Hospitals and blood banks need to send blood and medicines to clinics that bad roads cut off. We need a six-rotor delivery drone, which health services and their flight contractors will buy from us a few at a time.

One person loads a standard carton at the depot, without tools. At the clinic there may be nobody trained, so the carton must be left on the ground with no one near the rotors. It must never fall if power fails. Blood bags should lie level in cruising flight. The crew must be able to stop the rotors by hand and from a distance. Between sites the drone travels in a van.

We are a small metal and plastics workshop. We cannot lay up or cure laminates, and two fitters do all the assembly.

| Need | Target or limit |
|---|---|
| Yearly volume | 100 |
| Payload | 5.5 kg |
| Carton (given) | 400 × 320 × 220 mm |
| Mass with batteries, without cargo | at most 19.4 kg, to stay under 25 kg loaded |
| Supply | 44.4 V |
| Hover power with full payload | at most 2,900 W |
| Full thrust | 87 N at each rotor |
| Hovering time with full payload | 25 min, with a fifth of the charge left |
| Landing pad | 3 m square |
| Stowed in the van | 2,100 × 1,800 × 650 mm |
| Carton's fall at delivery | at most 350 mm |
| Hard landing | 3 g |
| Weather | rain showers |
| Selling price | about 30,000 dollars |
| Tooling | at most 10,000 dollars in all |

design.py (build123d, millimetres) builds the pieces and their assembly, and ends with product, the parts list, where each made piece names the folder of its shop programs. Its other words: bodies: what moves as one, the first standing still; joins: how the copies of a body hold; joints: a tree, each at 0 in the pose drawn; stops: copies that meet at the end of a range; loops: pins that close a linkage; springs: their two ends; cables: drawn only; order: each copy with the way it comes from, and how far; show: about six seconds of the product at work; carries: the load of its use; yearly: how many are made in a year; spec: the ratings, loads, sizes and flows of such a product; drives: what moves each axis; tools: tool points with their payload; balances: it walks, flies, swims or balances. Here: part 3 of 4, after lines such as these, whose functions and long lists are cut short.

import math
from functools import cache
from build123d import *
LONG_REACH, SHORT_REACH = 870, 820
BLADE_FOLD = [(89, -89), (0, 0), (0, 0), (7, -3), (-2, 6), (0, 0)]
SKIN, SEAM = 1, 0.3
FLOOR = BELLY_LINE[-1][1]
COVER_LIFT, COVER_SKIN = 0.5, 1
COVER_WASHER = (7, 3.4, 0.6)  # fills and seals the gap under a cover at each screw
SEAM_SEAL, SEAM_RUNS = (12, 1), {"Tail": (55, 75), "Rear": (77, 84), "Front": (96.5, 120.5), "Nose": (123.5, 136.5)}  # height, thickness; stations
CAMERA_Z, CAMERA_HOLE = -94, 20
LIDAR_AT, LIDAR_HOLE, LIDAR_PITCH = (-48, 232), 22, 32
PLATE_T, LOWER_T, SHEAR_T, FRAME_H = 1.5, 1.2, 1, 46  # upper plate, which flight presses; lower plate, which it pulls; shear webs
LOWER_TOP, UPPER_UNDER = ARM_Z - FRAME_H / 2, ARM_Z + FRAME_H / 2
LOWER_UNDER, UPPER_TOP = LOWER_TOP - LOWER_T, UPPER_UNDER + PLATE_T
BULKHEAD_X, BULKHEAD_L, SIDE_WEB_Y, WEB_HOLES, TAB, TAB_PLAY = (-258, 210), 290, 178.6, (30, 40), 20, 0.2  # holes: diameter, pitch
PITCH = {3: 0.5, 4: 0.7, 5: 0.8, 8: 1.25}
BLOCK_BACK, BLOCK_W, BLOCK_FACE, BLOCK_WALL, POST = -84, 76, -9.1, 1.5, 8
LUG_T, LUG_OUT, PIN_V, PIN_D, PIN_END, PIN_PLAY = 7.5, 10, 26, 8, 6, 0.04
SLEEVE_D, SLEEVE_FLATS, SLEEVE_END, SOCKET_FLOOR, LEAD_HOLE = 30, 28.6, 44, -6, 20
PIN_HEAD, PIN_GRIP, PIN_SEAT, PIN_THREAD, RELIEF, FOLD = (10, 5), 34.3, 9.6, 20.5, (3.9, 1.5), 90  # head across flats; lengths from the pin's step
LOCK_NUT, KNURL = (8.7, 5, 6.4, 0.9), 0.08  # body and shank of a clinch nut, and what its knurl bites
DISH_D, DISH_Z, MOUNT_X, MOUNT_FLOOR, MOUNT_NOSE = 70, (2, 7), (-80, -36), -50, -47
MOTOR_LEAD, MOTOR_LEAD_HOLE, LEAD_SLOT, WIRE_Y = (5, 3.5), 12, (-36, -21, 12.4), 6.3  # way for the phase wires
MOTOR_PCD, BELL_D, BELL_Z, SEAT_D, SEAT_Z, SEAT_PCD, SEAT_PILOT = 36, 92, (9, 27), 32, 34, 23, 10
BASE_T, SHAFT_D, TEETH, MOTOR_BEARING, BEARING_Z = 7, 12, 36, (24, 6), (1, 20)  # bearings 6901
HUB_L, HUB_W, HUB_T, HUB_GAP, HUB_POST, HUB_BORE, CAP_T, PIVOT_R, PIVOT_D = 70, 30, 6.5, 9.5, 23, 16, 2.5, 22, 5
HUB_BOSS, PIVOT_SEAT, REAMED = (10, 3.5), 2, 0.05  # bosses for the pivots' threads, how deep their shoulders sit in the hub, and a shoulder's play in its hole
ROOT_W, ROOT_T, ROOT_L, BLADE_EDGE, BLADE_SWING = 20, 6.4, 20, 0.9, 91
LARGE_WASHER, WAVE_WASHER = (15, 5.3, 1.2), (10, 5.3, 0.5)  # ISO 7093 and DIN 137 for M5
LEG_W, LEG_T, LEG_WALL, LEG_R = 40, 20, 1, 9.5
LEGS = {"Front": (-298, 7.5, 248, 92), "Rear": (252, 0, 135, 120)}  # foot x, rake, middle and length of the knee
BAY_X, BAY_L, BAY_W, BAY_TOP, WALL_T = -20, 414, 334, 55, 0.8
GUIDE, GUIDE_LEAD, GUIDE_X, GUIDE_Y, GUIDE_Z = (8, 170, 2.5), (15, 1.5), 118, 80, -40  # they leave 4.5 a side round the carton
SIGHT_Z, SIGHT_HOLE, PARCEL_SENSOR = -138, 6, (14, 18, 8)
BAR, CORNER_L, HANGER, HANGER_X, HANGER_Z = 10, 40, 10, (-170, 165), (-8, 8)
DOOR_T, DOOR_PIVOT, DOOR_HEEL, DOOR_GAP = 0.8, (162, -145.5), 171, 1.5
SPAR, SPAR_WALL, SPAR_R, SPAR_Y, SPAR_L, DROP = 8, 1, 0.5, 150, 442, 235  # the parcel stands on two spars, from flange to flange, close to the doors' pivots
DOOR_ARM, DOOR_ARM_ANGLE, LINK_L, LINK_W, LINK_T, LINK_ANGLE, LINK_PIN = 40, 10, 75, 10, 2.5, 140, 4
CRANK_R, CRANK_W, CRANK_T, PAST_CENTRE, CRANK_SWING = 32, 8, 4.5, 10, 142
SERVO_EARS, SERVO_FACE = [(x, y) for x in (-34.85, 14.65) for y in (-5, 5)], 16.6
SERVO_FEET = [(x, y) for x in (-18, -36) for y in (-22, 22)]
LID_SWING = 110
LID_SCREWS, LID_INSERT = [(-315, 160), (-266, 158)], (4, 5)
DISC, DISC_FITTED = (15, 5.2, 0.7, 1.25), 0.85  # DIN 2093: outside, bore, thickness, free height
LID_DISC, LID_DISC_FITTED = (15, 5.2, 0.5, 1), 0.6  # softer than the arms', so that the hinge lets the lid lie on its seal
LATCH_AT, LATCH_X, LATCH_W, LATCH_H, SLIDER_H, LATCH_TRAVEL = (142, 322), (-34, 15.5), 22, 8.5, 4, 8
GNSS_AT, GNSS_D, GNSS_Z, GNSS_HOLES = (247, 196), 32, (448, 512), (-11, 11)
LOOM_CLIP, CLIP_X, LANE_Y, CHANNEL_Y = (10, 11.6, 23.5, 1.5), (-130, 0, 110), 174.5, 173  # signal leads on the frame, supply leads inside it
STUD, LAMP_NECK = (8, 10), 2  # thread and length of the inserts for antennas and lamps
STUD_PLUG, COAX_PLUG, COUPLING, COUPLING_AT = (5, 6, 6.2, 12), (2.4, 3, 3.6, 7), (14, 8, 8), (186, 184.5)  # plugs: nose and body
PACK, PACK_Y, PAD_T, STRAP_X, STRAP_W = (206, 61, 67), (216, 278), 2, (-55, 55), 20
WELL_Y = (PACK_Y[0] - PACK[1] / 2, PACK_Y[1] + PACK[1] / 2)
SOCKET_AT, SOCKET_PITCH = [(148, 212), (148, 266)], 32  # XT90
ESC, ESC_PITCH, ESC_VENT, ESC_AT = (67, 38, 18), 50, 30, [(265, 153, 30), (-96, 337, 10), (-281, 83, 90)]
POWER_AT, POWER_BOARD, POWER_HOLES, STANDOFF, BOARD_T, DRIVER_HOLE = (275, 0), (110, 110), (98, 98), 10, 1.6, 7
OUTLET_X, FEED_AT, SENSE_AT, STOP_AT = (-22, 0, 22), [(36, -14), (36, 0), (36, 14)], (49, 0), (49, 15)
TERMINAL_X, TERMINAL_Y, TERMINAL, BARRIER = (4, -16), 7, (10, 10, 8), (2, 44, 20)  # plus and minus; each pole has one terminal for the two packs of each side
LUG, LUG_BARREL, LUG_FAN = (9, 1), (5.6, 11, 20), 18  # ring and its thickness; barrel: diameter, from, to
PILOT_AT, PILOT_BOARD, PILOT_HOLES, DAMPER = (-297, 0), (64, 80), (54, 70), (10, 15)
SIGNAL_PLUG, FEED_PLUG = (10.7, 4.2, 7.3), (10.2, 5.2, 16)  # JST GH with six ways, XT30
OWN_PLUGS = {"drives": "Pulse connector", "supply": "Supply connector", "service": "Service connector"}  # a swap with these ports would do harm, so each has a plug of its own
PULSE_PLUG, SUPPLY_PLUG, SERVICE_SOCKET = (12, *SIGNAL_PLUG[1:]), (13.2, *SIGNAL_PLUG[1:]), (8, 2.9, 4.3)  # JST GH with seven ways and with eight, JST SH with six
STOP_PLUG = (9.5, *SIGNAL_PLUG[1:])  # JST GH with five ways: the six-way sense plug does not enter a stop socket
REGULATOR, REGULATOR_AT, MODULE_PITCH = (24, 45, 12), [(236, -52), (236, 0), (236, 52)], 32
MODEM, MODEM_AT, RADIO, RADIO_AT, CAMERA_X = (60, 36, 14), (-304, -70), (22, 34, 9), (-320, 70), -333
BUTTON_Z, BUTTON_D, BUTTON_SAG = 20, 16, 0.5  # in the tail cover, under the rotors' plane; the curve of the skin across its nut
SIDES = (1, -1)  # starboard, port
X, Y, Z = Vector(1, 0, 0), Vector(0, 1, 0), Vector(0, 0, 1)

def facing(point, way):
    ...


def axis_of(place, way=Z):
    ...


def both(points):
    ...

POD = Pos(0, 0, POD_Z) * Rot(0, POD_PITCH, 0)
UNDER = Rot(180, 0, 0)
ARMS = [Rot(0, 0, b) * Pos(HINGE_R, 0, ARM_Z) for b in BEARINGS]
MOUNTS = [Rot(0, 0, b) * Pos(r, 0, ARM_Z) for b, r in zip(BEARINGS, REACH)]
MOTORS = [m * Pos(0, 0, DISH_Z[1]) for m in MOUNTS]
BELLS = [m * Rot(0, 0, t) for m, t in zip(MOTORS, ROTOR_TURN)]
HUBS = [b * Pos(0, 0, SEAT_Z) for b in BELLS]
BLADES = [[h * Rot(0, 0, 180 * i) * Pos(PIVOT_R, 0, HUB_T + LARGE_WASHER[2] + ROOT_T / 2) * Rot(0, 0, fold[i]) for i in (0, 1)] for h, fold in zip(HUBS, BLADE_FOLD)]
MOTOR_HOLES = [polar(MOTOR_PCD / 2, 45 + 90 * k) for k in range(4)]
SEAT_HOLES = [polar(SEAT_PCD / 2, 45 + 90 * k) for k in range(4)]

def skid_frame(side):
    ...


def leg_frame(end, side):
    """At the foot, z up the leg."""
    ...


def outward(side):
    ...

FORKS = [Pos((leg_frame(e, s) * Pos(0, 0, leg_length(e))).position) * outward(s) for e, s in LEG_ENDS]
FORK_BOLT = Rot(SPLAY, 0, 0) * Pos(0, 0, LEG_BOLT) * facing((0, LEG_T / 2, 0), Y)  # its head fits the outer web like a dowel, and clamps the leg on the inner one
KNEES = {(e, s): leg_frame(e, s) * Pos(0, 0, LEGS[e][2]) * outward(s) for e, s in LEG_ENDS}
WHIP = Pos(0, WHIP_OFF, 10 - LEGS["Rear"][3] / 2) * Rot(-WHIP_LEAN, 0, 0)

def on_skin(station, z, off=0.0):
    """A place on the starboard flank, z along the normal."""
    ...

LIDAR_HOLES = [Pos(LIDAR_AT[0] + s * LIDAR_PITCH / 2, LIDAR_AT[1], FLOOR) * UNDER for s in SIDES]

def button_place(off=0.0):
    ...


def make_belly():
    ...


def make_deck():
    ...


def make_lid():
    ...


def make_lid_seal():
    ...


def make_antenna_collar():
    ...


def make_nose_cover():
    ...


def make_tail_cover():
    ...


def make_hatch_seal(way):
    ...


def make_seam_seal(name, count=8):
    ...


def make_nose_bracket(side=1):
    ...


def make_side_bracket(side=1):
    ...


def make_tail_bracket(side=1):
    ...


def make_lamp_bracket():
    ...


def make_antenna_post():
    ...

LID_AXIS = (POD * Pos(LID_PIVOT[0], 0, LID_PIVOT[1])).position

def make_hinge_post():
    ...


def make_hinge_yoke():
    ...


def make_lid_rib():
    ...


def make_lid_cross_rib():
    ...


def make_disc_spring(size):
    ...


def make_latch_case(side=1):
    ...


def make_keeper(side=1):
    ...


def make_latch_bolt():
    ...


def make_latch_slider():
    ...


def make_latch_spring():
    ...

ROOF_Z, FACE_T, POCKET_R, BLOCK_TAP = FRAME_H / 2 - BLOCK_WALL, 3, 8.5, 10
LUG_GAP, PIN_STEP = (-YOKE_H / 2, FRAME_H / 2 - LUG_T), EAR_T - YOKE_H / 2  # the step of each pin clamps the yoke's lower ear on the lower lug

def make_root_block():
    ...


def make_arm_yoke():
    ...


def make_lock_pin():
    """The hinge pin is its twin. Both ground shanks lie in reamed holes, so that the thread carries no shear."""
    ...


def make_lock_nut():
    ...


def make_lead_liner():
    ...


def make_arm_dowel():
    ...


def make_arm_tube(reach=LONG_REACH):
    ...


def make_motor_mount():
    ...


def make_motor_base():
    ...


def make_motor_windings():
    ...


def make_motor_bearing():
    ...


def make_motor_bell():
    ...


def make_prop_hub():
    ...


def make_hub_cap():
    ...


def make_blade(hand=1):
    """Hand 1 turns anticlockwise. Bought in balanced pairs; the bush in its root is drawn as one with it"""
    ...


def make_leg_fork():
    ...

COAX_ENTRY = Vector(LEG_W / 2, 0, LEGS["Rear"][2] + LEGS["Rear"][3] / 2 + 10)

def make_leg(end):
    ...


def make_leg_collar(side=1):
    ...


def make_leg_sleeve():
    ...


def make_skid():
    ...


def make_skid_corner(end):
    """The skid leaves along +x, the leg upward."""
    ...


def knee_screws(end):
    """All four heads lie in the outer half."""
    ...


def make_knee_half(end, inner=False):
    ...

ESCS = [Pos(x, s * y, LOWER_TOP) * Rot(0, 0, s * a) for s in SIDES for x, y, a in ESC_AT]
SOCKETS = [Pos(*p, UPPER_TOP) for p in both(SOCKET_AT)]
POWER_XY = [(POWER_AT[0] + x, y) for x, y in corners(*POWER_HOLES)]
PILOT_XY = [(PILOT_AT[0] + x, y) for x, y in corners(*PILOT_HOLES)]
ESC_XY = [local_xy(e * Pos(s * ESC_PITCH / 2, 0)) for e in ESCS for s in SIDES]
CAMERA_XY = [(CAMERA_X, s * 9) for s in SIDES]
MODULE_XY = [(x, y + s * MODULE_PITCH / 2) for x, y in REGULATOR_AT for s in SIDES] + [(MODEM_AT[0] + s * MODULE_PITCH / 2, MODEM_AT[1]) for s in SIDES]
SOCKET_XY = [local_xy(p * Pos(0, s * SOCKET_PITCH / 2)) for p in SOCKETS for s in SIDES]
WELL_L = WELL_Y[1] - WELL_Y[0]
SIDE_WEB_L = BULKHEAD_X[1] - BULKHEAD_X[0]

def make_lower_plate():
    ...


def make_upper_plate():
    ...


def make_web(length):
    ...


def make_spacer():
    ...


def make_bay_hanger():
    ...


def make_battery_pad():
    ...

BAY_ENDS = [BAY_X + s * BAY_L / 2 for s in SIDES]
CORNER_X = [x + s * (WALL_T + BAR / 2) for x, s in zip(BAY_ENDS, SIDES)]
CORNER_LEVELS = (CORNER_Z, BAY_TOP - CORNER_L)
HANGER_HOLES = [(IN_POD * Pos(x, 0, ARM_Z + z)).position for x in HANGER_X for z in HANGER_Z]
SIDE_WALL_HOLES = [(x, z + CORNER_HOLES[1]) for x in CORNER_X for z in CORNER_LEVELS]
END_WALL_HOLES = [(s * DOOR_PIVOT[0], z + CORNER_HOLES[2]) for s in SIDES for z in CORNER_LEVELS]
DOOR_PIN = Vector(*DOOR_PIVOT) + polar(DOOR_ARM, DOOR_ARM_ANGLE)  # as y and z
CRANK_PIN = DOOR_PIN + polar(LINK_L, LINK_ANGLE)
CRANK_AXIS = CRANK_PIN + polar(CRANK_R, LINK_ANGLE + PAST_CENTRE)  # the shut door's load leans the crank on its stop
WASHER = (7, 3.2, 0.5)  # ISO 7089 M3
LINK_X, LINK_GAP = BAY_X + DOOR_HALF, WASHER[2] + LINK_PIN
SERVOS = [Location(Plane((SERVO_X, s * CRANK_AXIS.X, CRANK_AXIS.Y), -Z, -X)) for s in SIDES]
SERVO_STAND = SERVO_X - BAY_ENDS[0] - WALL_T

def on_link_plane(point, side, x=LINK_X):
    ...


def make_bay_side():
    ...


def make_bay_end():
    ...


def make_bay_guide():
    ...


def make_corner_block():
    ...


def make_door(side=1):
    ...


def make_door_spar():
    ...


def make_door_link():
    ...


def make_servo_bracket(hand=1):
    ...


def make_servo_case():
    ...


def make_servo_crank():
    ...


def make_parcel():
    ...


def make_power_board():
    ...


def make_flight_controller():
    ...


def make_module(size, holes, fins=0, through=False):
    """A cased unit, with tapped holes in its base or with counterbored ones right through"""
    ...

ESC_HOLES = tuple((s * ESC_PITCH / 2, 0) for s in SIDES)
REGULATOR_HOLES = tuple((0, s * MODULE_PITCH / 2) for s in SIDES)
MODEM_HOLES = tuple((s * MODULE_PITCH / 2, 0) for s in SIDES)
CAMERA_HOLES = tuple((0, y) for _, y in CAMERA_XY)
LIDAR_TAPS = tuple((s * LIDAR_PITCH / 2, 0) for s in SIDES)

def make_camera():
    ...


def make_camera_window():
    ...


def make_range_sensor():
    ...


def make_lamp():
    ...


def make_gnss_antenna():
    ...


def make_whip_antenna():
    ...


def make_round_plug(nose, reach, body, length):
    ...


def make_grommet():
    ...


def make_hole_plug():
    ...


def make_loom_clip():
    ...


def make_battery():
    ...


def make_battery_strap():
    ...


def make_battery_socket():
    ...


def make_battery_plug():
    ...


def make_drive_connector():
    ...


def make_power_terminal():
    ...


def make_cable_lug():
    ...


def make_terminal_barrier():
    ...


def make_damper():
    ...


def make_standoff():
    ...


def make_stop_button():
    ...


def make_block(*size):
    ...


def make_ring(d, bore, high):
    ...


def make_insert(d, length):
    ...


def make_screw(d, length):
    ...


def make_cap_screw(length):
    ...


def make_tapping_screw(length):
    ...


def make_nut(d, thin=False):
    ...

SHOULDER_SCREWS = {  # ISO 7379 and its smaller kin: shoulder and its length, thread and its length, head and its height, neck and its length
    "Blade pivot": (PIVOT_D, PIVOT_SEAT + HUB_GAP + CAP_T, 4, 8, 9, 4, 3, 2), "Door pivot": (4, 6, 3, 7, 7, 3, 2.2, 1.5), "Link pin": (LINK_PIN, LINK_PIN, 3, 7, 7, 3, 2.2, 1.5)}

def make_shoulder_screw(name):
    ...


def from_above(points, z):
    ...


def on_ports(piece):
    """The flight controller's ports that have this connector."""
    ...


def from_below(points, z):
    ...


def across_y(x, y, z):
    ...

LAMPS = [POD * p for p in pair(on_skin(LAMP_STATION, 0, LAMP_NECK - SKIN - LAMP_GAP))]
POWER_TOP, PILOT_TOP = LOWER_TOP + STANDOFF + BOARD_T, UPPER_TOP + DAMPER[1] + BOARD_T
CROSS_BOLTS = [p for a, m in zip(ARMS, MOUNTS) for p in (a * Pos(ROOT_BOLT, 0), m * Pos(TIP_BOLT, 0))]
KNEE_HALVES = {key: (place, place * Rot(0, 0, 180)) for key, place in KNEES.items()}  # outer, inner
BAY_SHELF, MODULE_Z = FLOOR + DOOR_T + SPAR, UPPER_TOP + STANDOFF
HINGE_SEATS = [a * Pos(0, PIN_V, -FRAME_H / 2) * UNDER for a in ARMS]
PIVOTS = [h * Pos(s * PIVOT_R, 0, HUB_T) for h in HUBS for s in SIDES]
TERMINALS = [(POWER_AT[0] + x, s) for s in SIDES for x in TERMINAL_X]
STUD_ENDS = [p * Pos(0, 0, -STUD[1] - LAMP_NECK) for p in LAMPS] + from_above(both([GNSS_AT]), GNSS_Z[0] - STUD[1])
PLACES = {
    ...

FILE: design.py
    "Hinge nut": [p * Pos(0, 0, DISC_FITTED) for p in HINGE_SEATS],
    "Lock pin": [a * Pos(0, -PIN_V, PIN_STEP) for a in ARMS],
    "Lock nut": [a * Pos(0, -PIN_V, -FRAME_H / 2) * UNDER for a in ARMS],
    "Lead liner": [a * p for p in (facing((BLOCK_FACE - FACE_T, 0, 0), -X), facing((SOCKET_FLOOR, 0, 0), X)) for a in ARMS],
    "Lead bush": [m * facing((MOUNT_FLOOR, *MOTOR_LEAD), X) for m in MOUNTS],
    "Long arm tube": [a * Pos(SOCKET_FLOOR, 0) for a in ARMS[1:5]],
    "Short arm tube": [a * Pos(SOCKET_FLOOR, 0) for a in ARMS[::5]],
    "Motor mount": MOUNTS,
    "Arm dowel": CROSS_BOLTS,
    "Cross bolt": [p * Pos(0, 0, SLEEVE_FLATS / 2) for p in CROSS_BOLTS],
    "Cross nut": [p * UNDER * Pos(0, 0, SLEEVE_FLATS / 2) for p in CROSS_BOLTS],
    "Motor base": MOTORS,
    "Motor windings": MOTORS,
    "Motor bearing": [m * Pos(0, 0, z) for m in MOTORS for z in BEARING_Z],
    "Motor bell": BELLS,
    "Motor screw": [m * Pos(h + Z * DISH_Z[0]) * UNDER for m in MOUNTS for h in MOTOR_HOLES],
    "Prop hub": HUBS,
    "Hub cap": [h * Pos(0, 0, HUB_T + HUB_GAP) for h in HUBS],
    "Hub screw": [h * Pos(p + Z * (HUB_T + HUB_GAP + CAP_T)) for h in HUBS for p in SEAT_HOLES],
    "Blade pivot": [p * Pos(0, 0, -PIVOT_SEAT) for p in PIVOTS],
    "Lower blade washer": PIVOTS,
    "Upper blade washer": [p * Pos(0, 0, LARGE_WASHER[2] + ROOT_T) for p in PIVOTS],
    "Wave washer": [p * Pos(0, 0, 2 * LARGE_WASHER[2] + ROOT_T) for p in PIVOTS],
    "Blade anticlockwise": [b for blades in BLADES[0::2] for b in blades],
    "Blade clockwise": [b for blades in BLADES[1::2] for b in blades],
    **{f"{end} leg": [leg_frame(end, s) for s in SIDES] for end in LEGS},
    "Leg collar starboard": [leg_frame("Front", 1)],
    "Leg collar port": [leg_frame("Front", -1)],
    "Grommet": [leg_frame("Rear", s) * facing(COAX_ENTRY, X) for s in SIDES],
    "Leg sleeve": [f * FORK_BOLT * Pos(0, 0, -LEG_T / 2) for f in FORKS],
    "Leg bolt": [f * FORK_BOLT for f in FORKS],
    "Skid": [skid_frame(s) for s in SIDES],
    "Front skid corner": [skid_frame(s) * Pos(LEGS["Front"][0], 0) for s in SIDES],
    "Rear skid corner": [skid_frame(s) * Pos(LEGS["Rear"][0], 0) * Rot(0, 0, 180) for s in SIDES],
    "Front knee half": [KNEE_HALVES["Front", s][0] for s in SIDES],
    "Inner knee half": [KNEE_HALVES["Front", s][1] for s in SIDES],
    "Rear knee half": [KNEE_HALVES["Rear", s][0] for s in SIDES],
    "Antenna knee half": [KNEE_HALVES["Rear", s][1] for s in SIDES],
    "Knee screw": [place * p for (end, _), place in KNEES.items() for p in knee_screws(end)],
    "Whip antenna": [KNEE_HALVES["Rear", s][1] * WHIP for s in SIDES],
    "Whip plug": [KNEE_HALVES["Rear", s][1] * WHIP for s in SIDES],
    "Coax coupling": from_above(both([COUPLING_AT]), UPPER_TOP),
    "Bay side": [POD * Location(Plane.XZ.offset(y)) for y in (-BAY_W / 2 - WALL_T, BAY_W / 2)],
    "Bay end": [POD * Location(Plane.YZ.offset(x)) for x in (BAY_ENDS[0], BAY_ENDS[1] - WALL_T)],
    "Bay guide": [POD * Location(Plane((BAY_X + x, s * BAY_W / 2, GUIDE_Z), X, -Y * s)) for s in (1, -1) for x in (GUIDE_X, -GUIDE_X)]
    + [POD * Location(Plane((x, y, GUIDE_Z), Y, -X * s)) for x, s in zip(BAY_ENDS, SIDES) for y in (GUIDE_Y, -GUIDE_Y)],
    "Corner block": [POD * Pos(x, s * DOOR_PIVOT[0], z) for x in CORNER_X for s in SIDES for z in CORNER_LEVELS],
    "Side wall screw": [POD * across_y(x, s * (BAY_W / 2 + WALL_T), z) for s in SIDES for x, z in SIDE_WALL_HOLES],
    "End wall screw": [POD * facing((x, y, z), -X * s) for x, s in zip(BAY_ENDS, SIDES) for y, z in END_WALL_HOLES],
    "Hanger screw": [POD * facing((p.X, s * BAY_W / 2, p.Z), -Y * s) for s in SIDES for p in HANGER_HOLES],
    "Door pivot": [POD * facing((x + e * BAR / 2, s * DOOR_PIVOT[0], DOOR_PIVOT[1]), X * e) for s in SIDES for x, e in zip(CORNER_X, SIDES)],
    "Door spar": [POD * Pos(BAY_X, s * SPAR_Y, FLOOR + DOOR_T + SPAR / 2) for s in SIDES],
    "Servo bracket starboard": [POD * SERVOS[0]],
    "Servo bracket port": [POD * SERVOS[1]],
    "Servo": [POD * p for p in SERVOS],
    "Servo crank": [POD * Location(Plane(p.position, on_link_plane(CRANK_PIN - CRANK_AXIS, s, 0), -X)) for p, s in zip(SERVOS, SIDES)],
    "Servo washer": [POD * p * Pos(*h, 2.5) for p in SERVOS for h in SERVO_EARS],
    "Servo screw": [POD * p * Pos(*h, 2.5 + WASHER[2]) for p in SERVOS for h in SERVO_EARS],
    "Servo foot screw": [POD * p * Pos(*h, SERVO_STAND + WALL_T) for p in SERVOS for h in SERVO_FEET],
    "Door link": [POD * Location(Plane(on_link_plane((DOOR_PIN + CRANK_PIN) / 2, s, LINK_X + LINK_GAP - (LINK_PIN + LINK_T) / 2), on_link_plane(CRANK_PIN - DOOR_PIN, s, 0), X)) for s in SIDES],
    "Crank pin": [POD * facing(on_link_plane(CRANK_PIN, s, LINK_X + LINK_GAP), -X) for s in SIDES],
    "Crank pin nut": [POD * facing(on_link_plane(CRANK_PIN, s, LINK_X + LINK_GAP + CRANK_T), X) for s in SIDES],
    "Door pin washer": [POD * facing(on_link_plane(DOOR_PIN, s), X) for s in SIDES],
    "Door pin": [POD * facing(on_link_plane(DOOR_PIN, s, LINK_X + WASHER[2]), X) for s in SIDES],
    "Door pin nut": [POD * facing(on_link_plane(DOOR_PIN, s, LINK_X - DOOR_T), -X) for s in SIDES],
    "Parcel": [POD * Pos(BAY_X, 0, BAY_SHELF)],
    "Parcel sensor": [POD * Location(Plane((BAY_ENDS[1] - WALL_T, 0, SIGHT_Z), Y, -X))],
    "Speed controller": ESCS,
    "Lower unit screw": from_below(ESC_XY + CAMERA_XY + POWER_XY, LOWER_UNDER),
    "Upper unit screw": from_below(MODULE_XY + PILOT_XY, UPPER_UNDER),
    "Lower standoff": from_above(POWER_XY, LOWER_TOP),
    "Upper standoff": from_above(MODULE_XY, UPPER_TOP),
    "Module screw": from_above(MODULE_XY, MODULE_Z + BOARD_T),
    "Loom clip": from_above(both([(x, LANE_Y) for x in CLIP_X]), UPPER_TOP),
    "Power board": [Pos(*POWER_AT, POWER_TOP - BOARD_T)],
    "Drive connector": [Pos(POWER_AT[0] + x, s * POWER_BOARD[1] / 2, POWER_TOP) * outward(s) for s in SIDES for x in OUTLET_X],
    "Power terminal": [Pos(x, s * TERMINAL_Y, POWER_TOP) for x, s in TERMINALS],
    "Cable lug": [Pos(x, s * TERMINAL_Y, POWER_TOP + TERMINAL[2] + k * LUG[1]) * outward(s) * Rot(0, 0, s * way * LUG_FAN) for k, way in enumerate(SIDES) for x, s in TERMINALS],
    "Terminal screw": [Pos(x, s * TERMINAL_Y, POWER_TOP + TERMINAL[2] + 2 * LUG[1]) for x, s in TERMINALS],
    "Terminal barrier": [Pos(POWER_AT[0] + sum(TERMINAL_X) / 2, 0, POWER_TOP)],
    "Regulator connector": from_above([(POWER_AT[0] + x, y) for x, y in FEED_AT], POWER_TOP),
    "Signal connector": [Pos(POWER_AT[0] + SENSE_AT[0], SENSE_AT[1], POWER_TOP) * Rot(0, 0, 90)] + on_ports("Signal connector"),
    "Stop connector": [Pos(POWER_AT[0] + x, y, POWER_TOP) * Rot(0, 0, 90) for x, y in both([STOP_AT])],
    **{piece: on_ports(piece) for piece in OWN_PLUGS.values()},
    "Power board screw": from_above(POWER_XY, POWER_TOP),
    "Damper": from_above(PILOT_XY, UPPER_TOP),
    "Flight controller": [Pos(*PILOT_AT, PILOT_TOP - BOARD_T)],
    "Flight controller screw": from_above(PILOT_XY, PILOT_TOP),
    "Avionics regulator": from_above(REGULATOR_AT[::2], MODULE_Z),
    "Servo regulator": from_above(REGULATOR_AT[1:2], MODULE_Z),
    "Modem": from_above([MODEM_AT], MODULE_Z),
    "Radio receiver": from_above([RADIO_AT], UPPER_TOP),
    "Stop button": [POD * button_place()],
    "Stop button nut": [POD * button_place(-COVER_SKIN - BUTTON_SAG) * UNDER],
    "Camera": [Pos(CAMERA_X, 0, LOWER_TOP)],
    "Camera window": [POD * on_skin(180, CAMERA_Z)],
    "Range sensor": [POD * Pos(*LIDAR_AT, FLOOR + SKIN)],
    "Range sensor screw": [POD * p for p in LIDAR_HOLES],
    "Green lamp": LAMPS[:1],
    "Red lamp": LAMPS[1:],
    "GNSS antenna": from_above(both([GNSS_AT]), GNSS_Z[0]),
    "Stud plug": STUD_ENDS,
    "Battery socket": SOCKETS,
    "Socket screw": from_above(SOCKET_XY, UPPER_TOP),
    "Battery plug": SOCKETS,
    "Battery pad": from_above(both([(0, sum(WELL_Y) / 2)]), LOWER_TOP),
    "Battery": from_above(both([(0, y) for y in PACK_Y]), LOWER_TOP + PAD_T),
    "Battery strap": from_above(both([(x, sum(WELL_Y) / 2) for x in STRAP_X]), LOWER_UNDER),
}


if __name__ == "__main__":
    assembly = Compound(children=[
        *[at * make_lower_plate() for at in PLACES["Lower plate"]],  # Lower plate
        *[at * make_upper_plate() for at in PLACES["Upper plate"]],  # Upper plate
        *[at * make_root_block() for at in PLACES["Root block"]],  # Root block
        *[at * make_leg_fork() for at in PLACES["Leg fork"]],  # Leg fork
        *[at * make_spacer() for at in PLACES["Spacer"]],  # Spacer
        *[at * make_bay_hanger() for at in PLACES["Bay hanger"]],  # Bay hanger
        *[at * make_web(BULKHEAD_L) for at in PLACES["Bulkhead"]],  # Bulkhead
        *[at * make_web(WELL_L) for at in PLACES["Well web"]],  # Well web
        *[at * make_web(SIDE_WEB_L) for at in PLACES["Side web"]],  # Side web
        *[at * make_screw(4, 10) for at in PLACES["Lower block screw"]],  # Lower block screw
        *[at * make_screw(4, 10) for at in PLACES["Upper block screw"]],  # Upper block screw
        *[at * make_screw(4, 8) for at in PLACES["Lower fork screw"]],  # Lower fork screw
        *[at * make_screw(4, 8) for at in PLACES["Upper fork screw"]],  # Upper fork screw
        *[at * make_screw(3, 8) for at in PLACES["Lower spacer screw"]],  # Lower spacer screw
        *[at * make_screw(3, 8) for at in PLACES["Upper spacer screw"]],  # Upper spacer screw
        *[at * make_tapping_screw(9.5) for at in PLACES["Lower foot screw"]],  # Lower foot screw
        *[at * make_tapping_screw(9.5) for at in PLACES["Upper foot screw"]],  # Upper foot screw
        *[at * make_nose_bracket() for at in PLACES["Nose bracket starboard"]],  # Nose bracket starboard
        *[at * make_nose_bracket(-1) for at in PLACES["Nose bracket port"]],  # Nose bracket port
        *[at * make_side_bracket() for at in PLACES["Side bracket starboard"]],  # Side bracket starboard
        *[at * make_side_bracket(-1) for at in PLACES["Side bracket port"]],  # Side bracket port
        *[at * make_tail_bracket() for at in PLACES["Tail bracket starboard"]],  # Tail bracket starboard
        *[at * make_tail_bracket(-1) for at in PLACES["Tail bracket port"]],  # Tail bracket port
        *[at * make_lamp_bracket() for at in PLACES["Lamp bracket"]],  # Lamp bracket
        *[at * make_antenna_post() for at in PLACES["Antenna post"]],  # Antenna post
        *[at * make_hinge_post() for at in PLACES["Hinge post"]],  # Hinge post
        *[at * make_insert(3, 6) for at in PLACES["Insert"]],  # Insert
        *[at * make_insert(*STUD) for at in PLACES["Stud insert"]],  # Stud insert
        *[at * make_belly() for at in PLACES["Belly"]],  # Belly
        *[at * make_deck() for at in PLACES["Deck"]],  # Deck
        *[at * make_nose_cover() for at in PLACES["Nose cover"]],  # Nose cover
        *[at * make_tail_cover() for at in PLACES["Tail cover"]],  # Tail cover
        *[at * make_lid() for at in PLACES["Lid"]],  # Lid
        *[at * make_lid_seal() for at in PLACES["Lid seal"]],  # Lid seal
        *[at * make_hatch_seal(-1) for at in PLACES["Nose hatch seal"]],  # Nose hatch seal
        *[at * make_hatch_seal(1) for at in PLACES["Tail hatch seal"]],  # Tail hatch seal
        *[at * make_seam_seal("Tail") for at in PLACES["Tail seam seal"]],  # Tail seam seal
        *[at * make_seam_seal("Rear") for at in PLACES["Rear seam seal"]],  # Rear seam seal
        *[at * make_seam_seal("Front") for at in PLACES["Front seam seal"]],  # Front seam seal
        *[at * make_seam_seal("Nose") for at in PLACES["Nose seam seal"]],  # Nose seam seal
        *[at * make_hinge_yoke() for at in PLACES["Hinge yoke"]],  # Hinge yoke
        *[at * make_door() for at in PLACES["Door starboard"]],  # Door starboard
        *[at * make_door(-1) for at in PLACES["Door port"]],  # Door port
        *[at * make_screw(3, 8) for at in PLACES["Shell screw"]],  # Shell screw
        *[at * make_ring(*COVER_WASHER) for at in PLACES["Cover washer"]],  # Cover washer
        *[at * make_screw(3, 8) for at in PLACES["Cover screw"]],  # Cover screw
        *[at * make_insert(*LID_INSERT) for at in PLACES["Lid insert"]],  # Lid insert
        *[at * make_screw(4, 6) for at in PLACES["Lid screw"]],  # Lid screw
        *[at * make_lid_rib() for at in PLACES["Lid rib"]],  # Lid rib
        *[at * make_lid_cross_rib() for at in PLACES["Lid cross rib"]],  # Lid cross rib
        *[at * make_tapping_screw(9.5) for at in PLACES["Rib screw"]],  # Rib screw
        *[at * make_screw(5, 35) for at in PLACES["Lid bolt"]],  # Lid bolt
        *[at * make_ring(*LARGE_WASHER) for at in PLACES["Lid washer"]],  # Lid washer
        *[at * make_disc_spring(LID_DISC) for at in PLACES["Disc spring"]],  # Disc spring
        *[at * make_antenna_collar() for at in PLACES["Antenna collar"]],  # Antenna collar
        *[at * make_hole_plug() for at in PLACES["Hole plug"]],  # Hole plug
        *[at * make_nut(5) for at in PLACES["Lid nut"]],  # Lid nut
        *[at * make_ring(6, 0, 3) for at in PLACES["Lid magnet"]],  # Lid magnet
        *[at * make_block(14, 8, 5) for at in PLACES["Lid sensor"]],  # Lid sensor
        *[at * make_latch_case() for at in PLACES["Latch case starboard"]],  # Latch case starboard
        *[at * make_latch_case(-1) for at in PLACES["Latch case port"]],  # Latch case port
        *[at * make_keeper() for at in PLACES["Keeper starboard"]],  # Keeper starboard
        *[at * make_keeper(-1) for at in PLACES["Keeper port"]],  # Keeper port
        *[at * make_latch_spring() for at in PLACES["Latch spring"]],  # Latch spring
        *[at * make_latch_bolt() for at in PLACES["Latch bolt"]],  # Latch bolt
        *[at * make_latch_slider() for at in PLACES["Latch slider"]],  # Latch slider
        *[at * make_screw(3, 8) for at in PLACES["Latch screw"]],  # Latch screw
        *[at * make_arm_yoke() for at in PLACES["Arm yoke"]],  # Arm yoke
        *[at * make_lock_pin() for at in PLACES["Hinge pin"]],  # Hinge pin
        *[at * make_disc_spring(DISC) for at in PLACES["Hinge spring"]],  # Hinge spring
        *[at * make_nut(5) for at in PLACES["Hinge nut"]],  # Hinge nut
        *[at * make_lock_pin() for at in PLACES["Lock pin"]],  # Lock pin
        *[at * make_lock_nut() for at in PLACES["Lock nut"]],  # Lock nut
        *[at * make_lead_liner() for at in PLACES["Lead liner"]],  # Lead liner
        *[at * make_ring(MOTOR_LEAD_HOLE + 0.2, MOTOR_LEAD_HOLE - 1.3, MOUNT_X[1] - MOUNT_FLOOR) for at in PLACES["Lead bush"]],  # Lead bush
        *[at * make_arm_tube() for at in PLACES["Long arm tube"]],  # Long arm tube
        *[at * make_arm_tube(SHORT_REACH) for at in PLACES["Short arm tube"]],  # Short arm tube
        *[at * make_motor_mount() for at in PLACES["Motor mount"]],  # Motor mount
        *[at * make_arm_dowel() for at in PLACES["Arm dowel"]],  # Arm dowel
        *[at * make_screw(3, 35) for at in PLACES["Cross bolt"]],  # Cross bolt
        *[at * make_nut(3) for at in PLACES["Cross nut"]],  # Cross nut
        *[at * make_motor_base() for at in PLACES["Motor base"]],  # Motor base
        *[at * make_motor_windings() for at in PLACES["Motor windings"]],  # Motor windings
        *[at * make_motor_bearing() for at in PLACES["Motor bearing"]],  # Motor bearing
        *[at * make_motor_bell() for at in PLACES["Motor bell"]],  # Motor bell
        *[at * make_screw(4, 12) for at in PLACES["Motor screw"]],  # Motor screw
        *[at * make_prop_hub() for at in PLACES["Prop hub"]],  # Prop hub
        *[at * make_hub_cap() for at in PLACES["Hub cap"]],  # Hub cap
        *[at * make_screw(3, 25) for at in PLACES["Hub screw"]],  # Hub screw
        *[at * make_shoulder_screw("Blade pivot") for at in PLACES["Blade pivot"]],  # Blade pivot
        *[at * make_ring(*LARGE_WASHER) for at in PLACES["Lower blade washer"]],  # Lower blade washer
        *[at * make_ring(*LARGE_WASHER) for at in PLACES["Upper blade washer"]],  # Upper blade washer
        *[at * make_ring(*WAVE_WASHER) for at in PLACES["Wave washer"]],  # Wave washer
        *[at * make_blade() for at in PLACES["Blade anticlockwise"]],  # Blade anticlockwise
        *[at * make_blade(-1) for at in PLACES["Blade clockwise"]],  # Blade clockwise
        *[at * make_leg("Front") for at in PLACES["Front leg"]],  # Front leg
        *[at * make_leg("Rear") for at in PLACES["Rear leg"]],  # Rear leg
        *[at * make_leg_collar() for at in PLACES["Leg collar starboard"]],  # Leg collar starboard
        *[at * make_leg_collar(-1) for at in PLACES["Leg collar port"]],  # Leg collar port
        *[at * make_grommet() for at in PLACES["Grommet"]],  # Grommet
        *[at * make_leg_sleeve() for at in PLACES["Leg sleeve"]],  # Leg sleeve
        *[at * make_cap_screw(30) for at in PLACES["Leg bolt"]],  # Leg bolt
        *[at * make_skid() for at in PLACES["Skid"]],  # Skid
        *[at * make_skid_corner("Front") for at in PLACES["Front skid corner"]],  # Front skid corner
        *[at * make_skid_corner("Rear") for at in PLACES["Rear skid corner"]],  # Rear skid corner
        *[at * make_knee_half("Front") for at in PLACES["Front knee half"]],  # Front knee half
        *[at * make_knee_half("Front", True) for at in PLACES["Inner knee half"]],  # Inner knee half
        *[at * make_knee_half("Rear") for at in PLACES["Rear knee half"]],  # Rear knee half
        *[at * make_knee_half("Rear", True) for at in PLACES["Antenna knee half"]],  # Antenna knee half
        *[at * make_tapping_screw(13) for at in PLACES["Knee screw"]],  # Knee screw
        *[at * make_whip_antenna() for at in PLACES["Whip antenna"]],  # Whip antenna
        *[at * make_round_plug(*COAX_PLUG) for at in PLACES["Whip plug"]],  # Whip plug
        *[at * make_block(*COUPLING) for at in PLACES["Coax coupling"]],  # Coax coupling
        *[at * make_bay_side() for at in PLACES["Bay side"]],  # Bay side
        *[at * make_bay_end() for at in PLACES["Bay end"]],  # Bay end
        *[at * make_bay_guide() for at in PLACES["Bay guide"]],  # Bay guide
        *[at * make_corner_block() for at in PLACES["Corner block"]],  # Corner block
        *[at * make_screw(3, 8) for at in PLACES["Side wall screw"]],  # Side wall screw

        *[at * make_screw(3, 8) for at in PLACES["End wall screw"]],  # End wall screw
        *[at * make_screw(3, 8) for at in PLACES["Hanger screw"]],  # Hanger screw
        *[at * make_shoulder_screw("Door pivot") for at in PLACES["Door pivot"]],  # Door pivot
        *[at * make_door_spar() for at in PLACES["Door spar"]],  # Door spar
        *[at * make_servo_bracket() for at in PLACES["Servo bracket starboard"]],  # Servo bracket starboard
        *[at * make_servo_bracket(-1) for at in PLACES["Servo bracket port"]],  # Servo bracket port
        *[at * make_ring(*WASHER) for at in PLACES["Servo washer"]],  # Servo washer
        *[at * make_servo_case() for at in PLACES["Servo"]],  # Servo
        *[at * make_servo_crank() for at in PLACES["Servo crank"]],  # Servo crank
        *[at * make_tapping_screw(9.5) for at in PLACES["Servo screw"]],  # Servo screw
        *[at * make_tapping_screw(9.5) for at in PLACES["Servo foot screw"]],  # Servo foot screw
        *[at * make_door_link() for at in PLACES["Door link"]],  # Door link
        *[at * make_shoulder_screw("Link pin") for at in PLACES["Crank pin"]],  # Crank pin
        *[at * make_nut(3, True) for at in PLACES["Crank pin nut"]],  # Crank pin nut
        *[at * make_ring(*WASHER) for at in PLACES["Door pin washer"]],  # Door pin washer
        *[at * make_shoulder_screw("Link pin") for at in PLACES["Door pin"]],  # Door pin
        *[at * make_nut(3) for at in PLACES["Door pin nut"]],  # Door pin nut
        *[at * make_parcel() for at in PLACES["Parcel"]],  # Parcel
        *[at * make_block(*PARCEL_SENSOR) for at in PLACES["Parcel sensor"]],  # Parcel sensor
        *[at * make_module(ESC, ESC_HOLES, 7) for at in PLACES["Speed controller"]],  # Speed controller
        *[at * make_screw(3, 6) for at in PLACES["Lower unit screw"]],  # Lower unit screw
        *[at * make_screw(3, 6) for at in PLACES["Upper unit screw"]],  # Upper unit screw
        *[at * make_standoff() for at in PLACES["Lower standoff"]],  # Lower standoff
        *[at * make_standoff() for at in PLACES["Upper standoff"]],  # Upper standoff
        *[at * make_screw(3, 6) for at in PLACES["Module screw"]],  # Module screw
        *[at * make_loom_clip() for at in PLACES["Loom clip"]],  # Loom clip
        *[at * make_power_board() for at in PLACES["Power board"]],  # Power board
        *[at * make_drive_connector() for at in PLACES["Drive connector"]],  # Drive connector
        *[at * make_power_terminal() for at in PLACES["Power terminal"]],  # Power terminal
        *[at * make_cable_lug() for at in PLACES["Cable lug"]],  # Cable lug
        *[at * make_screw(5, 8) for at in PLACES["Terminal screw"]],  # Terminal screw
        *[at * make_terminal_barrier() for at in PLACES["Terminal barrier"]],  # Terminal barrier
        *[at * make_block(*FEED_PLUG) for at in PLACES["Regulator connector"]],  # Regulator connector
        *[at * make_block(*SIGNAL_PLUG) for at in PLACES["Signal connector"]],  # Signal connector
        *[at * make_block(*STOP_PLUG) for at in PLACES["Stop connector"]],  # Stop connector
        *[at * make_block(*PULSE_PLUG) for at in PLACES["Pulse connector"]],  # Pulse connector
        *[at * make_block(*SUPPLY_PLUG) for at in PLACES["Supply connector"]],  # Supply connector
        *[at * make_block(*SERVICE_SOCKET) for at in PLACES["Service connector"]],  # Service connector
        *[at * make_screw(3, 6) for at in PLACES["Power board screw"]],  # Power board screw
        *[at * make_damper() for at in PLACES["Damper"]],  # Damper
        *[at * make_flight_controller() for at in PLACES["Flight controller"]],  # Flight controller
        *[at * make_screw(3, 6) for at in PLACES["Flight controller screw"]],  # Flight controller screw
        *[at * make_module(REGULATOR, REGULATOR_HOLES, 7, True) for at in PLACES["Avionics regulator"]],  # Avionics regulator
        *[at * make_module(REGULATOR, REGULATOR_HOLES, 7, True) for at in PLACES["Servo regulator"]],  # Servo regulator
        *[at * make_module(MODEM, MODEM_HOLES, 5, True) for at in PLACES["Modem"]],  # Modem
        *[at * make_block(*RADIO) for at in PLACES["Radio receiver"]],  # Radio receiver
        *[at * make_stop_button() for at in PLACES["Stop button"]],  # Stop button
        *[at * make_nut(16, True) for at in PLACES["Stop button nut"]],  # Stop button nut
        *[at * make_camera() for at in PLACES["Camera"]],  # Camera
        *[at * make_camera_window() for at in PLACES["Camera window"]],  # Camera window
        *[at * make_range_sensor() for at in PLACES["Range sensor"]],  # Range sensor
        *[at * make_screw(3, 6) for at in PLACES["Range sensor screw"]],  # Range sensor screw
        *[at * make_lamp() for at in PLACES["Green lamp"]],  # Green lamp
        *[at * make_lamp() for at in PLACES["Red lamp"]],  # Red lamp
        *[at * make_gnss_antenna() for at in PLACES["GNSS antenna"]],  # GNSS antenna
        *[at * make_round_plug(*STUD_PLUG) for at in PLACES["Stud plug"]],  # Stud plug
        *[at * make_battery_socket() for at in PLACES["Battery socket"]],  # Battery socket
        *[at * make_screw(3, 8) for at in PLACES["Socket screw"]],  # Socket screw
        *[at * make_battery_plug() for at in PLACES["Battery plug"]],  # Battery plug
        *[at * make_battery_pad() for at in PLACES["Battery pad"]],  # Battery pad
        *[at * make_battery() for at in PLACES["Battery"]],  # Battery
        *[at * make_battery_strap() for at in PLACES["Battery strap"]],  # Battery strap
    ])


# ======== The product
ANODISED, DYED, GLOSS, BLACK = "#202124 anodised", "#26272a plastic", "#0d0e10 paint", "black plastic"
BLADE_GREY, GEAR_GREY, GEAR_DYED = "#2c2d2f plastic", "#34373c anodised", "#303236 plastic"
AL6061, AL7075, AL5052 = "aluminium 6061-T6", "aluminium 7075-T6", "aluminium 5052-H32"
MOTOR = "brushless outrunner motor 92 x 34, 100 rpm/V, 44.4 V 1200 W"
DOOR_SERVO = "standard servo 7.4 V, 3.2 N m at stall, 270 deg, with 32 mm aluminium arm"
BLADE = "carbon fibre folding propeller blade for 30 x 10 inch, bushed, from a balanced pair"


def made(name, material, finish):
    return {name: {"folder": name.lower().replace(" ", "_"), "material": material, "finish": finish}}


def standard(name, finish="blackened steel"):
    return {"bought": name, "finish": finish}


def unit(name, material, finish, grams, threads=()):
    return {"bought": name, "material": material, "finish": finish, "grams": grams, "threads": list(threads)}


def thread(male, d, pitch, start, end):
    return {"male": male, "d": d, "pitch": pitch, "from": list(start), "to": list(end)}


def tapped(d, holes, start, end):
    return [thread(False, d, PITCH[d], (*p, start), (*p, end)) for p in holes]


def shoulder_screw(name, grams):
    shoulder, length, d, reach, *_, neck_l = SHOULDER_SCREWS[name]
    return unit(f"shoulder screw {round(shoulder)} x {length:g}, M{d}, 12.9, zinc flake", "alloy steel 12.9", "zinc steel", grams, [thread(True, d, PITCH[d], (0, 0, -neck_l), (0, 0, -reach))])


PIECES = {  # every screw in a metal thread that has no lock nut is set with threadlocker; it is not listed
    **made("Lower plate", AL7075, ANODISED),
    **made("Upper plate", AL7075, ANODISED),
    **made("Root block", AL6061, ANODISED),
    **made("Leg fork", AL6061, ANODISED),
    **made("Spacer", AL6061, ANODISED),
    **made("Bay hanger", AL6061, ANODISED),
    **made("Bulkhead", AL7075, ANODISED),
    **made("Well web", AL7075, ANODISED),
    **made("Side web", AL7075, ANODISED),
    **made("Nose bracket starboard", "PA12", DYED),
    **made("Nose bracket port", "PA12", DYED),
    **made("Side bracket starboard", "PA12", DYED),
    **made("Side bracket port", "PA12", DYED),
    **made("Tail bracket starboard", "PA12", DYED),
    **made("Tail bracket port", "PA12", DYED),
    **made("Lamp bracket", "PA12", DYED),
    **made("Antenna post", "PA12", DYED),
    **made("Hinge post", "PA12", DYED),
    **made("Belly", "ABS", GLOSS),
    **made("Deck", "ABS", GLOSS),
    **made("Nose cover", "ABS", GLOSS),
    **made("Tail cover", "ABS", GLOSS),
    **made("Lid", "ABS", GLOSS),
    **made("Hinge yoke", "PA12", DYED),
    **made("Door starboard", AL5052, ANODISED),
    **made("Door port", AL5052, ANODISED),
    **made("Latch case starboard", "PA12", DYED),
    **made("Latch case port", "PA12", DYED),
    **made("Keeper starboard", "PA12", DYED),
    **made("Keeper port", "PA12", DYED),
    **made("Latch spring", "stainless steel 304", "stainless steel"),
    **made("Latch bolt", "stainless steel 303", "stainless steel"),
    **made("Latch slider", "PA12", DYED),
    **made("Arm yoke", AL6061, ANODISED),
    **made("Lock pin", "stainless steel 420", "stainless steel"),
    "Hinge pin": made("Lock pin", "stainless steel 420", "stainless steel")["Lock pin"],
    **made("Lead liner", "PA12", DYED),
    **made("Arm dowel", AL6061, "aluminium"),
    **made("Long arm tube", AL7075, ANODISED),
    **made("Short arm tube", AL7075, ANODISED),
    **made("Motor mount", AL6061, ANODISED),
    **made("Prop hub", AL7075, ANODISED),
    **made("Hub cap", AL7075, ANODISED),
    **made("Front leg", AL6061, GEAR_GREY),
    **made("Rear leg", AL6061, GEAR_GREY),
    **made("Leg collar starboard", "PA12", GEAR_DYED),
    **made("Leg collar port", "PA12", GEAR_DYED),
    **made("Leg sleeve", AL6061, "aluminium"),
    **made("Skid", AL6061, GEAR_GREY),
    **made("Front skid corner", "PA12", GEAR_DYED),
    **made("Rear skid corner", "PA12", GEAR_DYED),
    **made("Front knee half", "PA12", GEAR_DYED),
    **made("Inner knee half", "PA12", GEAR_DYED),
    **made("Rear knee half", "PA12", GEAR_DYED),
    **made("Antenna knee half", "PA12", GEAR_DYED),
    **made("Bay side", AL5052, ANODISED),
    **made("Bay end", AL5052, ANODISED),
    **made("Bay guide", "PA12", DYED),
    **made("Door spar", AL6061, ANODISED),
    **made("Corner block", AL6061, ANODISED),
    **made("Servo bracket starboard", "PA12", DYED),
    **made("Servo bracket port", "PA12", DYED),
    **made("Door link", AL7075, ANODISED),
    **made("Power board", "FR4", "black plastic"),
    **made("Terminal barrier", "PA12", DYED),
    **made("Flight controller", "FR4", "green plastic"),
    **made("Battery pad", "foam", "black foam"),
    **made("Antenna collar", "foam", "black foam"),
    **made("Lid rib", "ABS", BLACK),
    **made("Lid cross rib", "ABS", BLACK),
    "Lower block screw": standard("ISO7380 M4x10"),
    "Upper block screw": standard("ISO7380 M4x10"),
    "Lower fork screw": standard("ISO7380 M4x8"),
    "Upper fork screw": standard("ISO7380 M4x8"),
    "Lower spacer screw": standard("ISO7380 M3x8"),
    "Upper spacer screw": standard("ISO7380 M3x8"),
    "Lower foot screw": standard("TAPPING 2.9x9.5"),
    "Upper foot screw": standard("TAPPING 2.9x9.5"),
    "Insert": {"bought": "INSERT M3x6"},
    "Stud insert": {"bought": "INSERT M8x10"},
    "Lid seal": unit("self-adhesive soft EPDM foam tape 4 x 3, 3 kPa at a third", "foam", "black foam", 6),
    **{f"{name} hatch seal": unit("self-adhesive closed-cell foam tape 5 x 0.8", "foam", "black foam", grams) for name, grams in (("Nose", 1), ("Tail", 0.5))},
    **{f"{name} seam seal": unit("self-adhesive EPDM strip 12 x 1", "rubber EPDM", "black rubber", round(0.1 * (end - start), 1)) for name, (start, end) in SEAM_RUNS.items()},
    "Lid insert": {"bought": "INSERT M4x5"},
    "Lid screw": standard("ISO7380 M4x6", "stainless steel"),
    "Rib screw": standard("TAPPING 2.9x9.5"),
    "Shell screw": standard("ISO7380 M3x8"),
    "Cover washer": unit("EPDM sealing washer 3.4 x 7 x 0.6", "rubber EPDM", "black rubber", 0.02),
    "Cover screw": standard("ISO7380 M3x8"),
    "Lid bolt": standard("ISO7380 M5x35"),
    "Lid washer": unit("large washer ISO 7093 M5, 5.3 x 15 x 1.2", "steel", "blackened steel", 1.4),
    "Disc spring": unit("disc spring DIN 2093, 15 x 5.2 x 0.5, 290 N", "spring steel 51CrV4", "blackened steel", 0.6) | {"flexible": True},
    "Hinge spring": unit("disc spring DIN 2093, 15 x 5.2 x 0.7, 790 N", "spring steel 51CrV4", "blackened steel", 0.85) | {"flexible": True},
    "Hole plug": unit("hole plug 16 mm, flat head 20, panel 0.8 to 3.2", "PA66", BLACK, 0.95),
    "Lid nut": standard("ISO7040 M5"),
    "Lid magnet": {"bought": "MAGNET 6x3"},
    "Lid sensor": unit("reed sensor 14 x 8 x 5, normally open", "PBT", BLACK, 2),
    "Latch screw": standard("ISO7380 M3x8"),
    "Hinge nut": standard("ISO7040 M5", "stainless steel"),
    "Lock nut": unit("self-locking clinch nut M5 with knurled shank and nylon ring", "stainless steel", "stainless steel", 1.5, tapped(5, [(0, 0)], -LOCK_NUT[3], LOCK_NUT[1])),
    "Lead bush": unit("rubber cable sleeve 12 x 10.5 x 14", "rubber", "black rubber", 0.5),
    "Cross bolt": standard("ISO7380 M3x35"),
    "Cross nut": standard("ISO10511 M3"),
    "Motor base": unit(MOTOR, "aluminium 7075", ANODISED, 55, tapped(4, [(h.X, h.Y) for h in MOTOR_HOLES], 0, BASE_T)),
    "Motor windings": unit(MOTOR, "copper on silicon steel", "copper", 135),
    "Motor bearing": unit(MOTOR, "bearing steel", "steel", 10),
    "Motor bell": unit(MOTOR, "aluminium and steel", ANODISED, 90, tapped(3, [(h.X, h.Y) for h in SEAT_HOLES], SEAT_Z, SEAT_Z - 7)),
    "Motor screw": standard("ISO7380 M4x12"),
    "Hub screw": standard("ISO7380 M3x25"),
    "Blade pivot": shoulder_screw("Blade pivot", 4.6),
    **{f"Blade {hand}": unit(f"{BLADE}, {hand}", "carbon fibre laminate", BLADE_GREY, 42) for hand in ("anticlockwise", "clockwise")},
    **{f"{level} blade washer": unit("large nylon washer M5, 5.3 x 15 x 1.2", "PA66", BLACK, 0.2) for level in ("Lower", "Upper")},
    "Wave washer": standard("DIN137 M5"),
    "Grommet": unit("rubber grommet 6 x 3", "rubber", "black rubber", 0.1),
    "Leg bolt": standard("ISO4762 M5x30"),
    "Knee screw": standard("TAPPING 2.9x13"),
    "Whip antenna": unit("LTE whip antenna 6 x 125 with MMCX socket", "TPU", BLACK, 9),
    "Whip plug": unit("MMCX cable plug", "brass", "gold", 0.5),
    "Coax coupling": unit("MMCX coupling with both plugs, in a self-adhesive clip", "PA66", BLACK, 2),
    "Side wall screw": standard("ISO7380 M3x8"),
    "End wall screw": standard("ISO7380 M3x8"),
    "Hanger screw": standard("ISO7380 M3x8"),
    "Door pivot": shoulder_screw("Door pivot", 1.7),
    "Servo": unit(DOOR_SERVO, "PA6, glass-filled", BLACK, 64),
    "Servo crank": unit(DOOR_SERVO, "aluminium", "aluminium", 6, tapped(3, [(CRANK_R, 0)], SERVO_FACE, SERVO_FACE - CRANK_T)),  # output shaft and arm as one
    "Servo washer": standard("ISO7089 M3"),
    "Servo screw": standard("TAPPING 2.9x9.5"),
    "Servo foot screw": standard("TAPPING 2.9x9.5"),
    "Crank pin": shoulder_screw("Link pin", 1.5),
    "Crank pin nut": standard("ISO4035 M3"),
    "Door pin": shoulder_screw("Link pin", 1.5),
    "Door pin washer": standard("ISO7089 M3"),
    "Door pin nut": standard("ISO10511 M3"),
    "Parcel": unit("carton 400 x 320 x 220", "card", "white card", 400) | {"prop": True},
    "Parcel sensor": unit("reflex light sensor 14 x 18 x 8, 5 V 0.1 W, range 30", "PBT", BLACK, 3),
    "Speed controller": unit("brushless speed controller 6-12S 60 A, potted, with opto-isolated input", "aluminium", ANODISED, 75, tapped(3, ESC_HOLES, 0, 6)),
    "Lower unit screw": standard("ISO7380 M3x6"),
    "Upper unit screw": standard("ISO7380 M3x6"),
    **{f"{level} standoff": unit("aluminium hexagon standoff M3 x 10, 5.5 across flats", "aluminium", "aluminium", 0.6, tapped(3, [(0, 0)], 0, STANDOFF)) for level in ("Lower", "Upper")},
    "Module screw": standard("ISO7380 M3x6"),
    "Loom clip": unit("self-adhesive wire saddle 12 x 24", "PA66", BLACK, 1),
    "Drive connector": unit("XT60 board socket with plug, 60 A", "PA6", "yellow plastic", 8),
    "Power terminal": unit("REDCUBE THR terminal 74650195, M5, 85 A", "brass", "tin", 5, tapped(5, [(0, 0)], 0, TERMINAL[2])),
    "Cable lug": unit("crimp ring lug M5 for 10 AWG", "copper", "tin", 1.5),
    "Terminal screw": standard("ISO7380 M5x8", "zinc steel"),
    "Regulator connector": unit("XT30 board socket with plug, 15 A", "PA6", "yellow plastic", 2),
    "Signal connector": unit("JST GH six-way board socket with plug, 1 A", "PA6", "white plastic", 0.4),
    "Stop connector": unit("JST GH five-way board socket with plug, 1 A", "PA6", "white plastic", 0.4),
    "Pulse connector": unit("JST GH seven-way board socket with plug, 1 A", "PA6", "white plastic", 0.5),
    "Supply connector": unit("JST GH eight-way board socket with plug, 1 A", "PA6", "white plastic", 0.5),
    "Service connector": unit("JST SH six-way board socket, 1 A", "PA6", "white plastic", 0.1),
    "Power board screw": standard("ISO7380 M3x6"),
    "Damper": unit("hollow silicone gel mount 10 x 15 M3, 0.15 N/mm, two tapped holes", "silicone", "black rubber", 2, tapped(3, [(0, 0)], 0, DAMPER[1])),
    "Flight controller screw": standard("ISO7380 M3x6"),
    "Avionics regulator": unit("regulator 60 V to 5.3 V 5 A", "aluminium", "aluminium", 25),
    "Servo regulator": unit("regulator 60 V to 7.4 V 10 A", "aluminium", "aluminium", 25),
    "Modem": unit("LTE data and video modem 6 to 12 V 5 W", "aluminium", "aluminium", 55),
    "Radio receiver": unit("pilot's radio receiver 5 V 0.5 W, with serial bus and two switched outputs", "ABS", BLACK, 10),
    "Stop button": unit("latching stop button 16 mm, two break contacts, ring lamp, IP67, 24 V 3 A", "PC", "red plastic", 14, [thread(True, 16, 1, (0, 0, 0), (0, 0, -12))]),
    "Stop button nut": unit("panel nut M16 x 1", "brass", "nickel", 3, [thread(False, 16, 1, (0, 0, 0), (0, 0, 3))]),
    "Camera": unit("camera module 1080p 5 V 1 W", "ABS", BLACK, 35, tapped(3, CAMERA_HOLES, 0, 6)),
    "Camera window": unit("dome window 28 mm", "acrylic", "clear", 4),
    "Range sensor": unit("laser range sensor 5 V 0.5 W", "ABS", BLACK, 14, tapped(3, LIDAR_TAPS, 0, 6)),
    "Range sensor screw": standard("ISO7380 M3x6"),
    "Green lamp": unit("LED navigation lamp 28 mm, green, 5 V 0.5 W", "PC", "#bfe3cc plastic", 9, [thread(True, 8, PITCH[8], (0, 0, -LAMP_NECK), (0, 0, -STUD[1] - LAMP_NECK))]),
    "Red lamp": unit("LED navigation lamp 28 mm, red, 5 V 0.5 W", "PC", "#e8a9a0 plastic", 9, [thread(True, 8, PITCH[8], (0, 0, -LAMP_NECK), (0, 0, -STUD[1] - LAMP_NECK))]),
    "GNSS antenna": unit("helical GNSS antenna with moving-base RTK receiver, 32 x 64, 5 V 0.5 W", "PC", BLACK, 28, [thread(True, 8, PITCH[8], (0, 0, 0), (0, 0, -STUD[1]))]),
    "Stud plug": unit("keyed round snap-in plug 6 mm, five poles, 1 A", "PA6", BLACK, 1),
    "Battery socket": unit("XT90 panel socket, 90 A", "PA6", "yellow plastic", 14, tapped(3, [(0, s * SOCKET_PITCH / 2) for s in SIDES], -PLATE_T, -PLATE_T - 6)),
    "Socket screw": standard("ISO7380 M3x8"),
    "Battery plug": unit("XT90-S anti-spark plug, 90 A", "PA6", "yellow plastic", 9),
    "Battery": unit("lithium battery pack 12S 44.4 V 8 Ah with 80 A fuse, protection and thermistor", "lithium cells in a hard plastic case", "#28344c plastic", 1730),
    "Battery strap": unit("hook-and-loop strap 20 x 500", "fabric", "black fabric", 8),
}
for pin in ("Lock pin", "Hinge pin"):
    PIECES[pin]["threads"] = [thread(True, 5, PITCH[5], (0, 0, -PIN_SEAT - RELIEF[1]), (0, 0, -PIN_THREAD))]


def copies(*names):
    return [f"{name}-{i + 1}" for name in names for i in range(len(PLACES[name]))]


def share(name, k, count):
    """The k-th of so many equal lots of a piece's copies."""
    lot = len(PLACES[name]) // count
    return copies(name)[k * lot:(k + 1) * lot]


def place_of(copy):
    name, number = copy.rsplit("-", 1)
    return PLACES[name][int(number) - 1]


def xyz(vector):
    return [round(v, 5) for v in vector]


def joint(name, kind, on, moves, place, axis, **more):
    return {"name": name, "type": kind, "on": on, "moves": moves, "at": xyz(place.position), "axis": xyz(axis), **more}


SIDE_NAMES = ("starboard", "port")
POD_X, POD_UP = axis_of(POD, X), axis_of(POD)
TUBES = ["Short arm tube-1", *copies("Long arm tube"), "Short arm tube-2"]
BLOCK_LINERS, YOKE_LINERS = share("Lead liner", 0, 2), share("Lead liner", 1, 2)
ROTOR_BLADES = [share("Blade clockwise" if k % 2 else "Blade anticlockwise", k // 2, 3) for k in range(6)]
LOCK_OUT = 360 * math.ceil((PIN_GRIP + PIN_THREAD + 1) / PITCH[5])
STOWED, STOWED_TURN = 85, 122  # blades and rotor 1, before the arms fold
ROTOR_TORQUE, ROTOR_RPM, SERVO_TORQUE, PAYLOAD, VOLTS = (1.8, 2.8), 3600, (1.05, 3.2), 5.5, 44.4

bodies, joints, stops, loops, springs, drives, joins = {"frame": ["Lower plate-1"]}, [], [], [], [], [], []
for k in range(6):
    n, arm, rotor = k + 1, f"arm {k + 1}", f"rotor {k + 1}"
    bodies[arm] = [TUBES[k], YOKE_LINERS[k], *[c for name in ("Arm yoke", "Motor mount", "Lead bush", "Arm dowel", "Cross bolt", "Cross nut", "Motor base", "Motor windings", "Motor bearing", "Motor screw") for c in share(name, k, 6)]]
    bodies[f"lock pin {n}"] = [f"Lock pin-{n}"]
    bodies[rotor] = [c for name in ("Motor bell", "Prop hub", "Hub cap", "Hub screw", "Blade pivot", "Lower blade washer", "Upper blade washer", "Wave washer") for c in share(name, k, 6)]
    trailing = {f"blade {n}a": -STOWED - BLADE_FOLD[k][0], f"blade {n}b": STOWED - BLADE_FOLD[k][1]} if k else {rotor: STOWED_TURN}
    joints += [joint(f"lock {n}", "screw", "frame", f"lock pin {n}", PLACES["Lock pin"][k], Z, range=[0, LOCK_OUT], pitch=PITCH[5], comes_out=True),
               joint(f"fold {n}", "hinge", "frame", arm, PLACES["Hinge pin"][k], Z, range=[0, FOLD], after={f"lock {n}": LOCK_OUT, **trailing}, holds_by=[f"Hinge pin-{n}", f"Arm yoke-{n}"]),  # pinned when open; folded, the hinge's spring holds it by 2 N m of friction
               joint(rotor, "hinge", arm, rotor, MOTORS[k], Z)]
    stops += [{"joint": f"fold {n}", "at": at, "between": [f"Arm yoke-{n}", f"Root block-{n}"]} for at in (0, FOLD)]
    drives.append({"joint": rotor, "by": [f"Motor windings-{n}", f"Motor bell-{n}"], "rated": ROTOR_TORQUE[0], "peak": ROTOR_TORQUE[1], "speed": 6 * ROTOR_RPM})
    joins += [[TUBES[k], f"{name}-{n}", "glue"] for name in ("Arm yoke", "Motor mount")] + [[f"Lead bush-{n}", f"Motor mount-{n}", "press"], [f"Lock nut-{n}", f"Root block-{n}", "press"]]
    joins += [[BLOCK_LINERS[k], f"Root block-{n}", "glue"], [YOKE_LINERS[k], f"Arm yoke-{n}", "glue"], *[[dowel, TUBES[k], "glue"] for dowel in share("Arm dowel", k, 6)]]
    for letter, blade, washer, place, fold in zip("ab", ROTOR_BLADES[k], share("Upper blade washer", k, 6), BLADES[k], BLADE_FOLD[k]):
        name, ends = f"blade {n}{letter}", [-BLADE_SWING - fold, BLADE_SWING - fold]
        bodies[name] = [blade]
        joints.append(joint(name, "hinge", rotor, name, place, Z, range=ends, holds_by=[washer, blade]))  # a wave washer holds a blade where it is left; spin pulls it straight
        stops += [{"joint": name, "at": at, "between": [blade, f"Prop hub-{n}"]} for at in ends]

UNLATCHED, RELEASED = {f"latch {name}": -LATCH_TRAVEL for name in SIDE_NAMES}, {f"release {name}": CRANK_SWING for name in SIDE_NAMES}
bodies["lid"] = copies("Lid", "Hinge yoke", "Lid insert", "Lid screw", "Lid rib", "Lid cross rib", "Rib screw", "Lid magnet", "Latch case starboard", "Latch case port", "Latch spring")
joints.append(joint("lid", "hinge", "frame", "lid", Pos(LID_AXIS), -Y, range=[0, LID_SWING], after=UNLATCHED, holds_by=["Hinge post-1", "Hinge yoke-1"]))
stops.append({"joint": "lid", "at": LID_SWING, "between": ["Hinge yoke-1", "Hinge post-1"]})
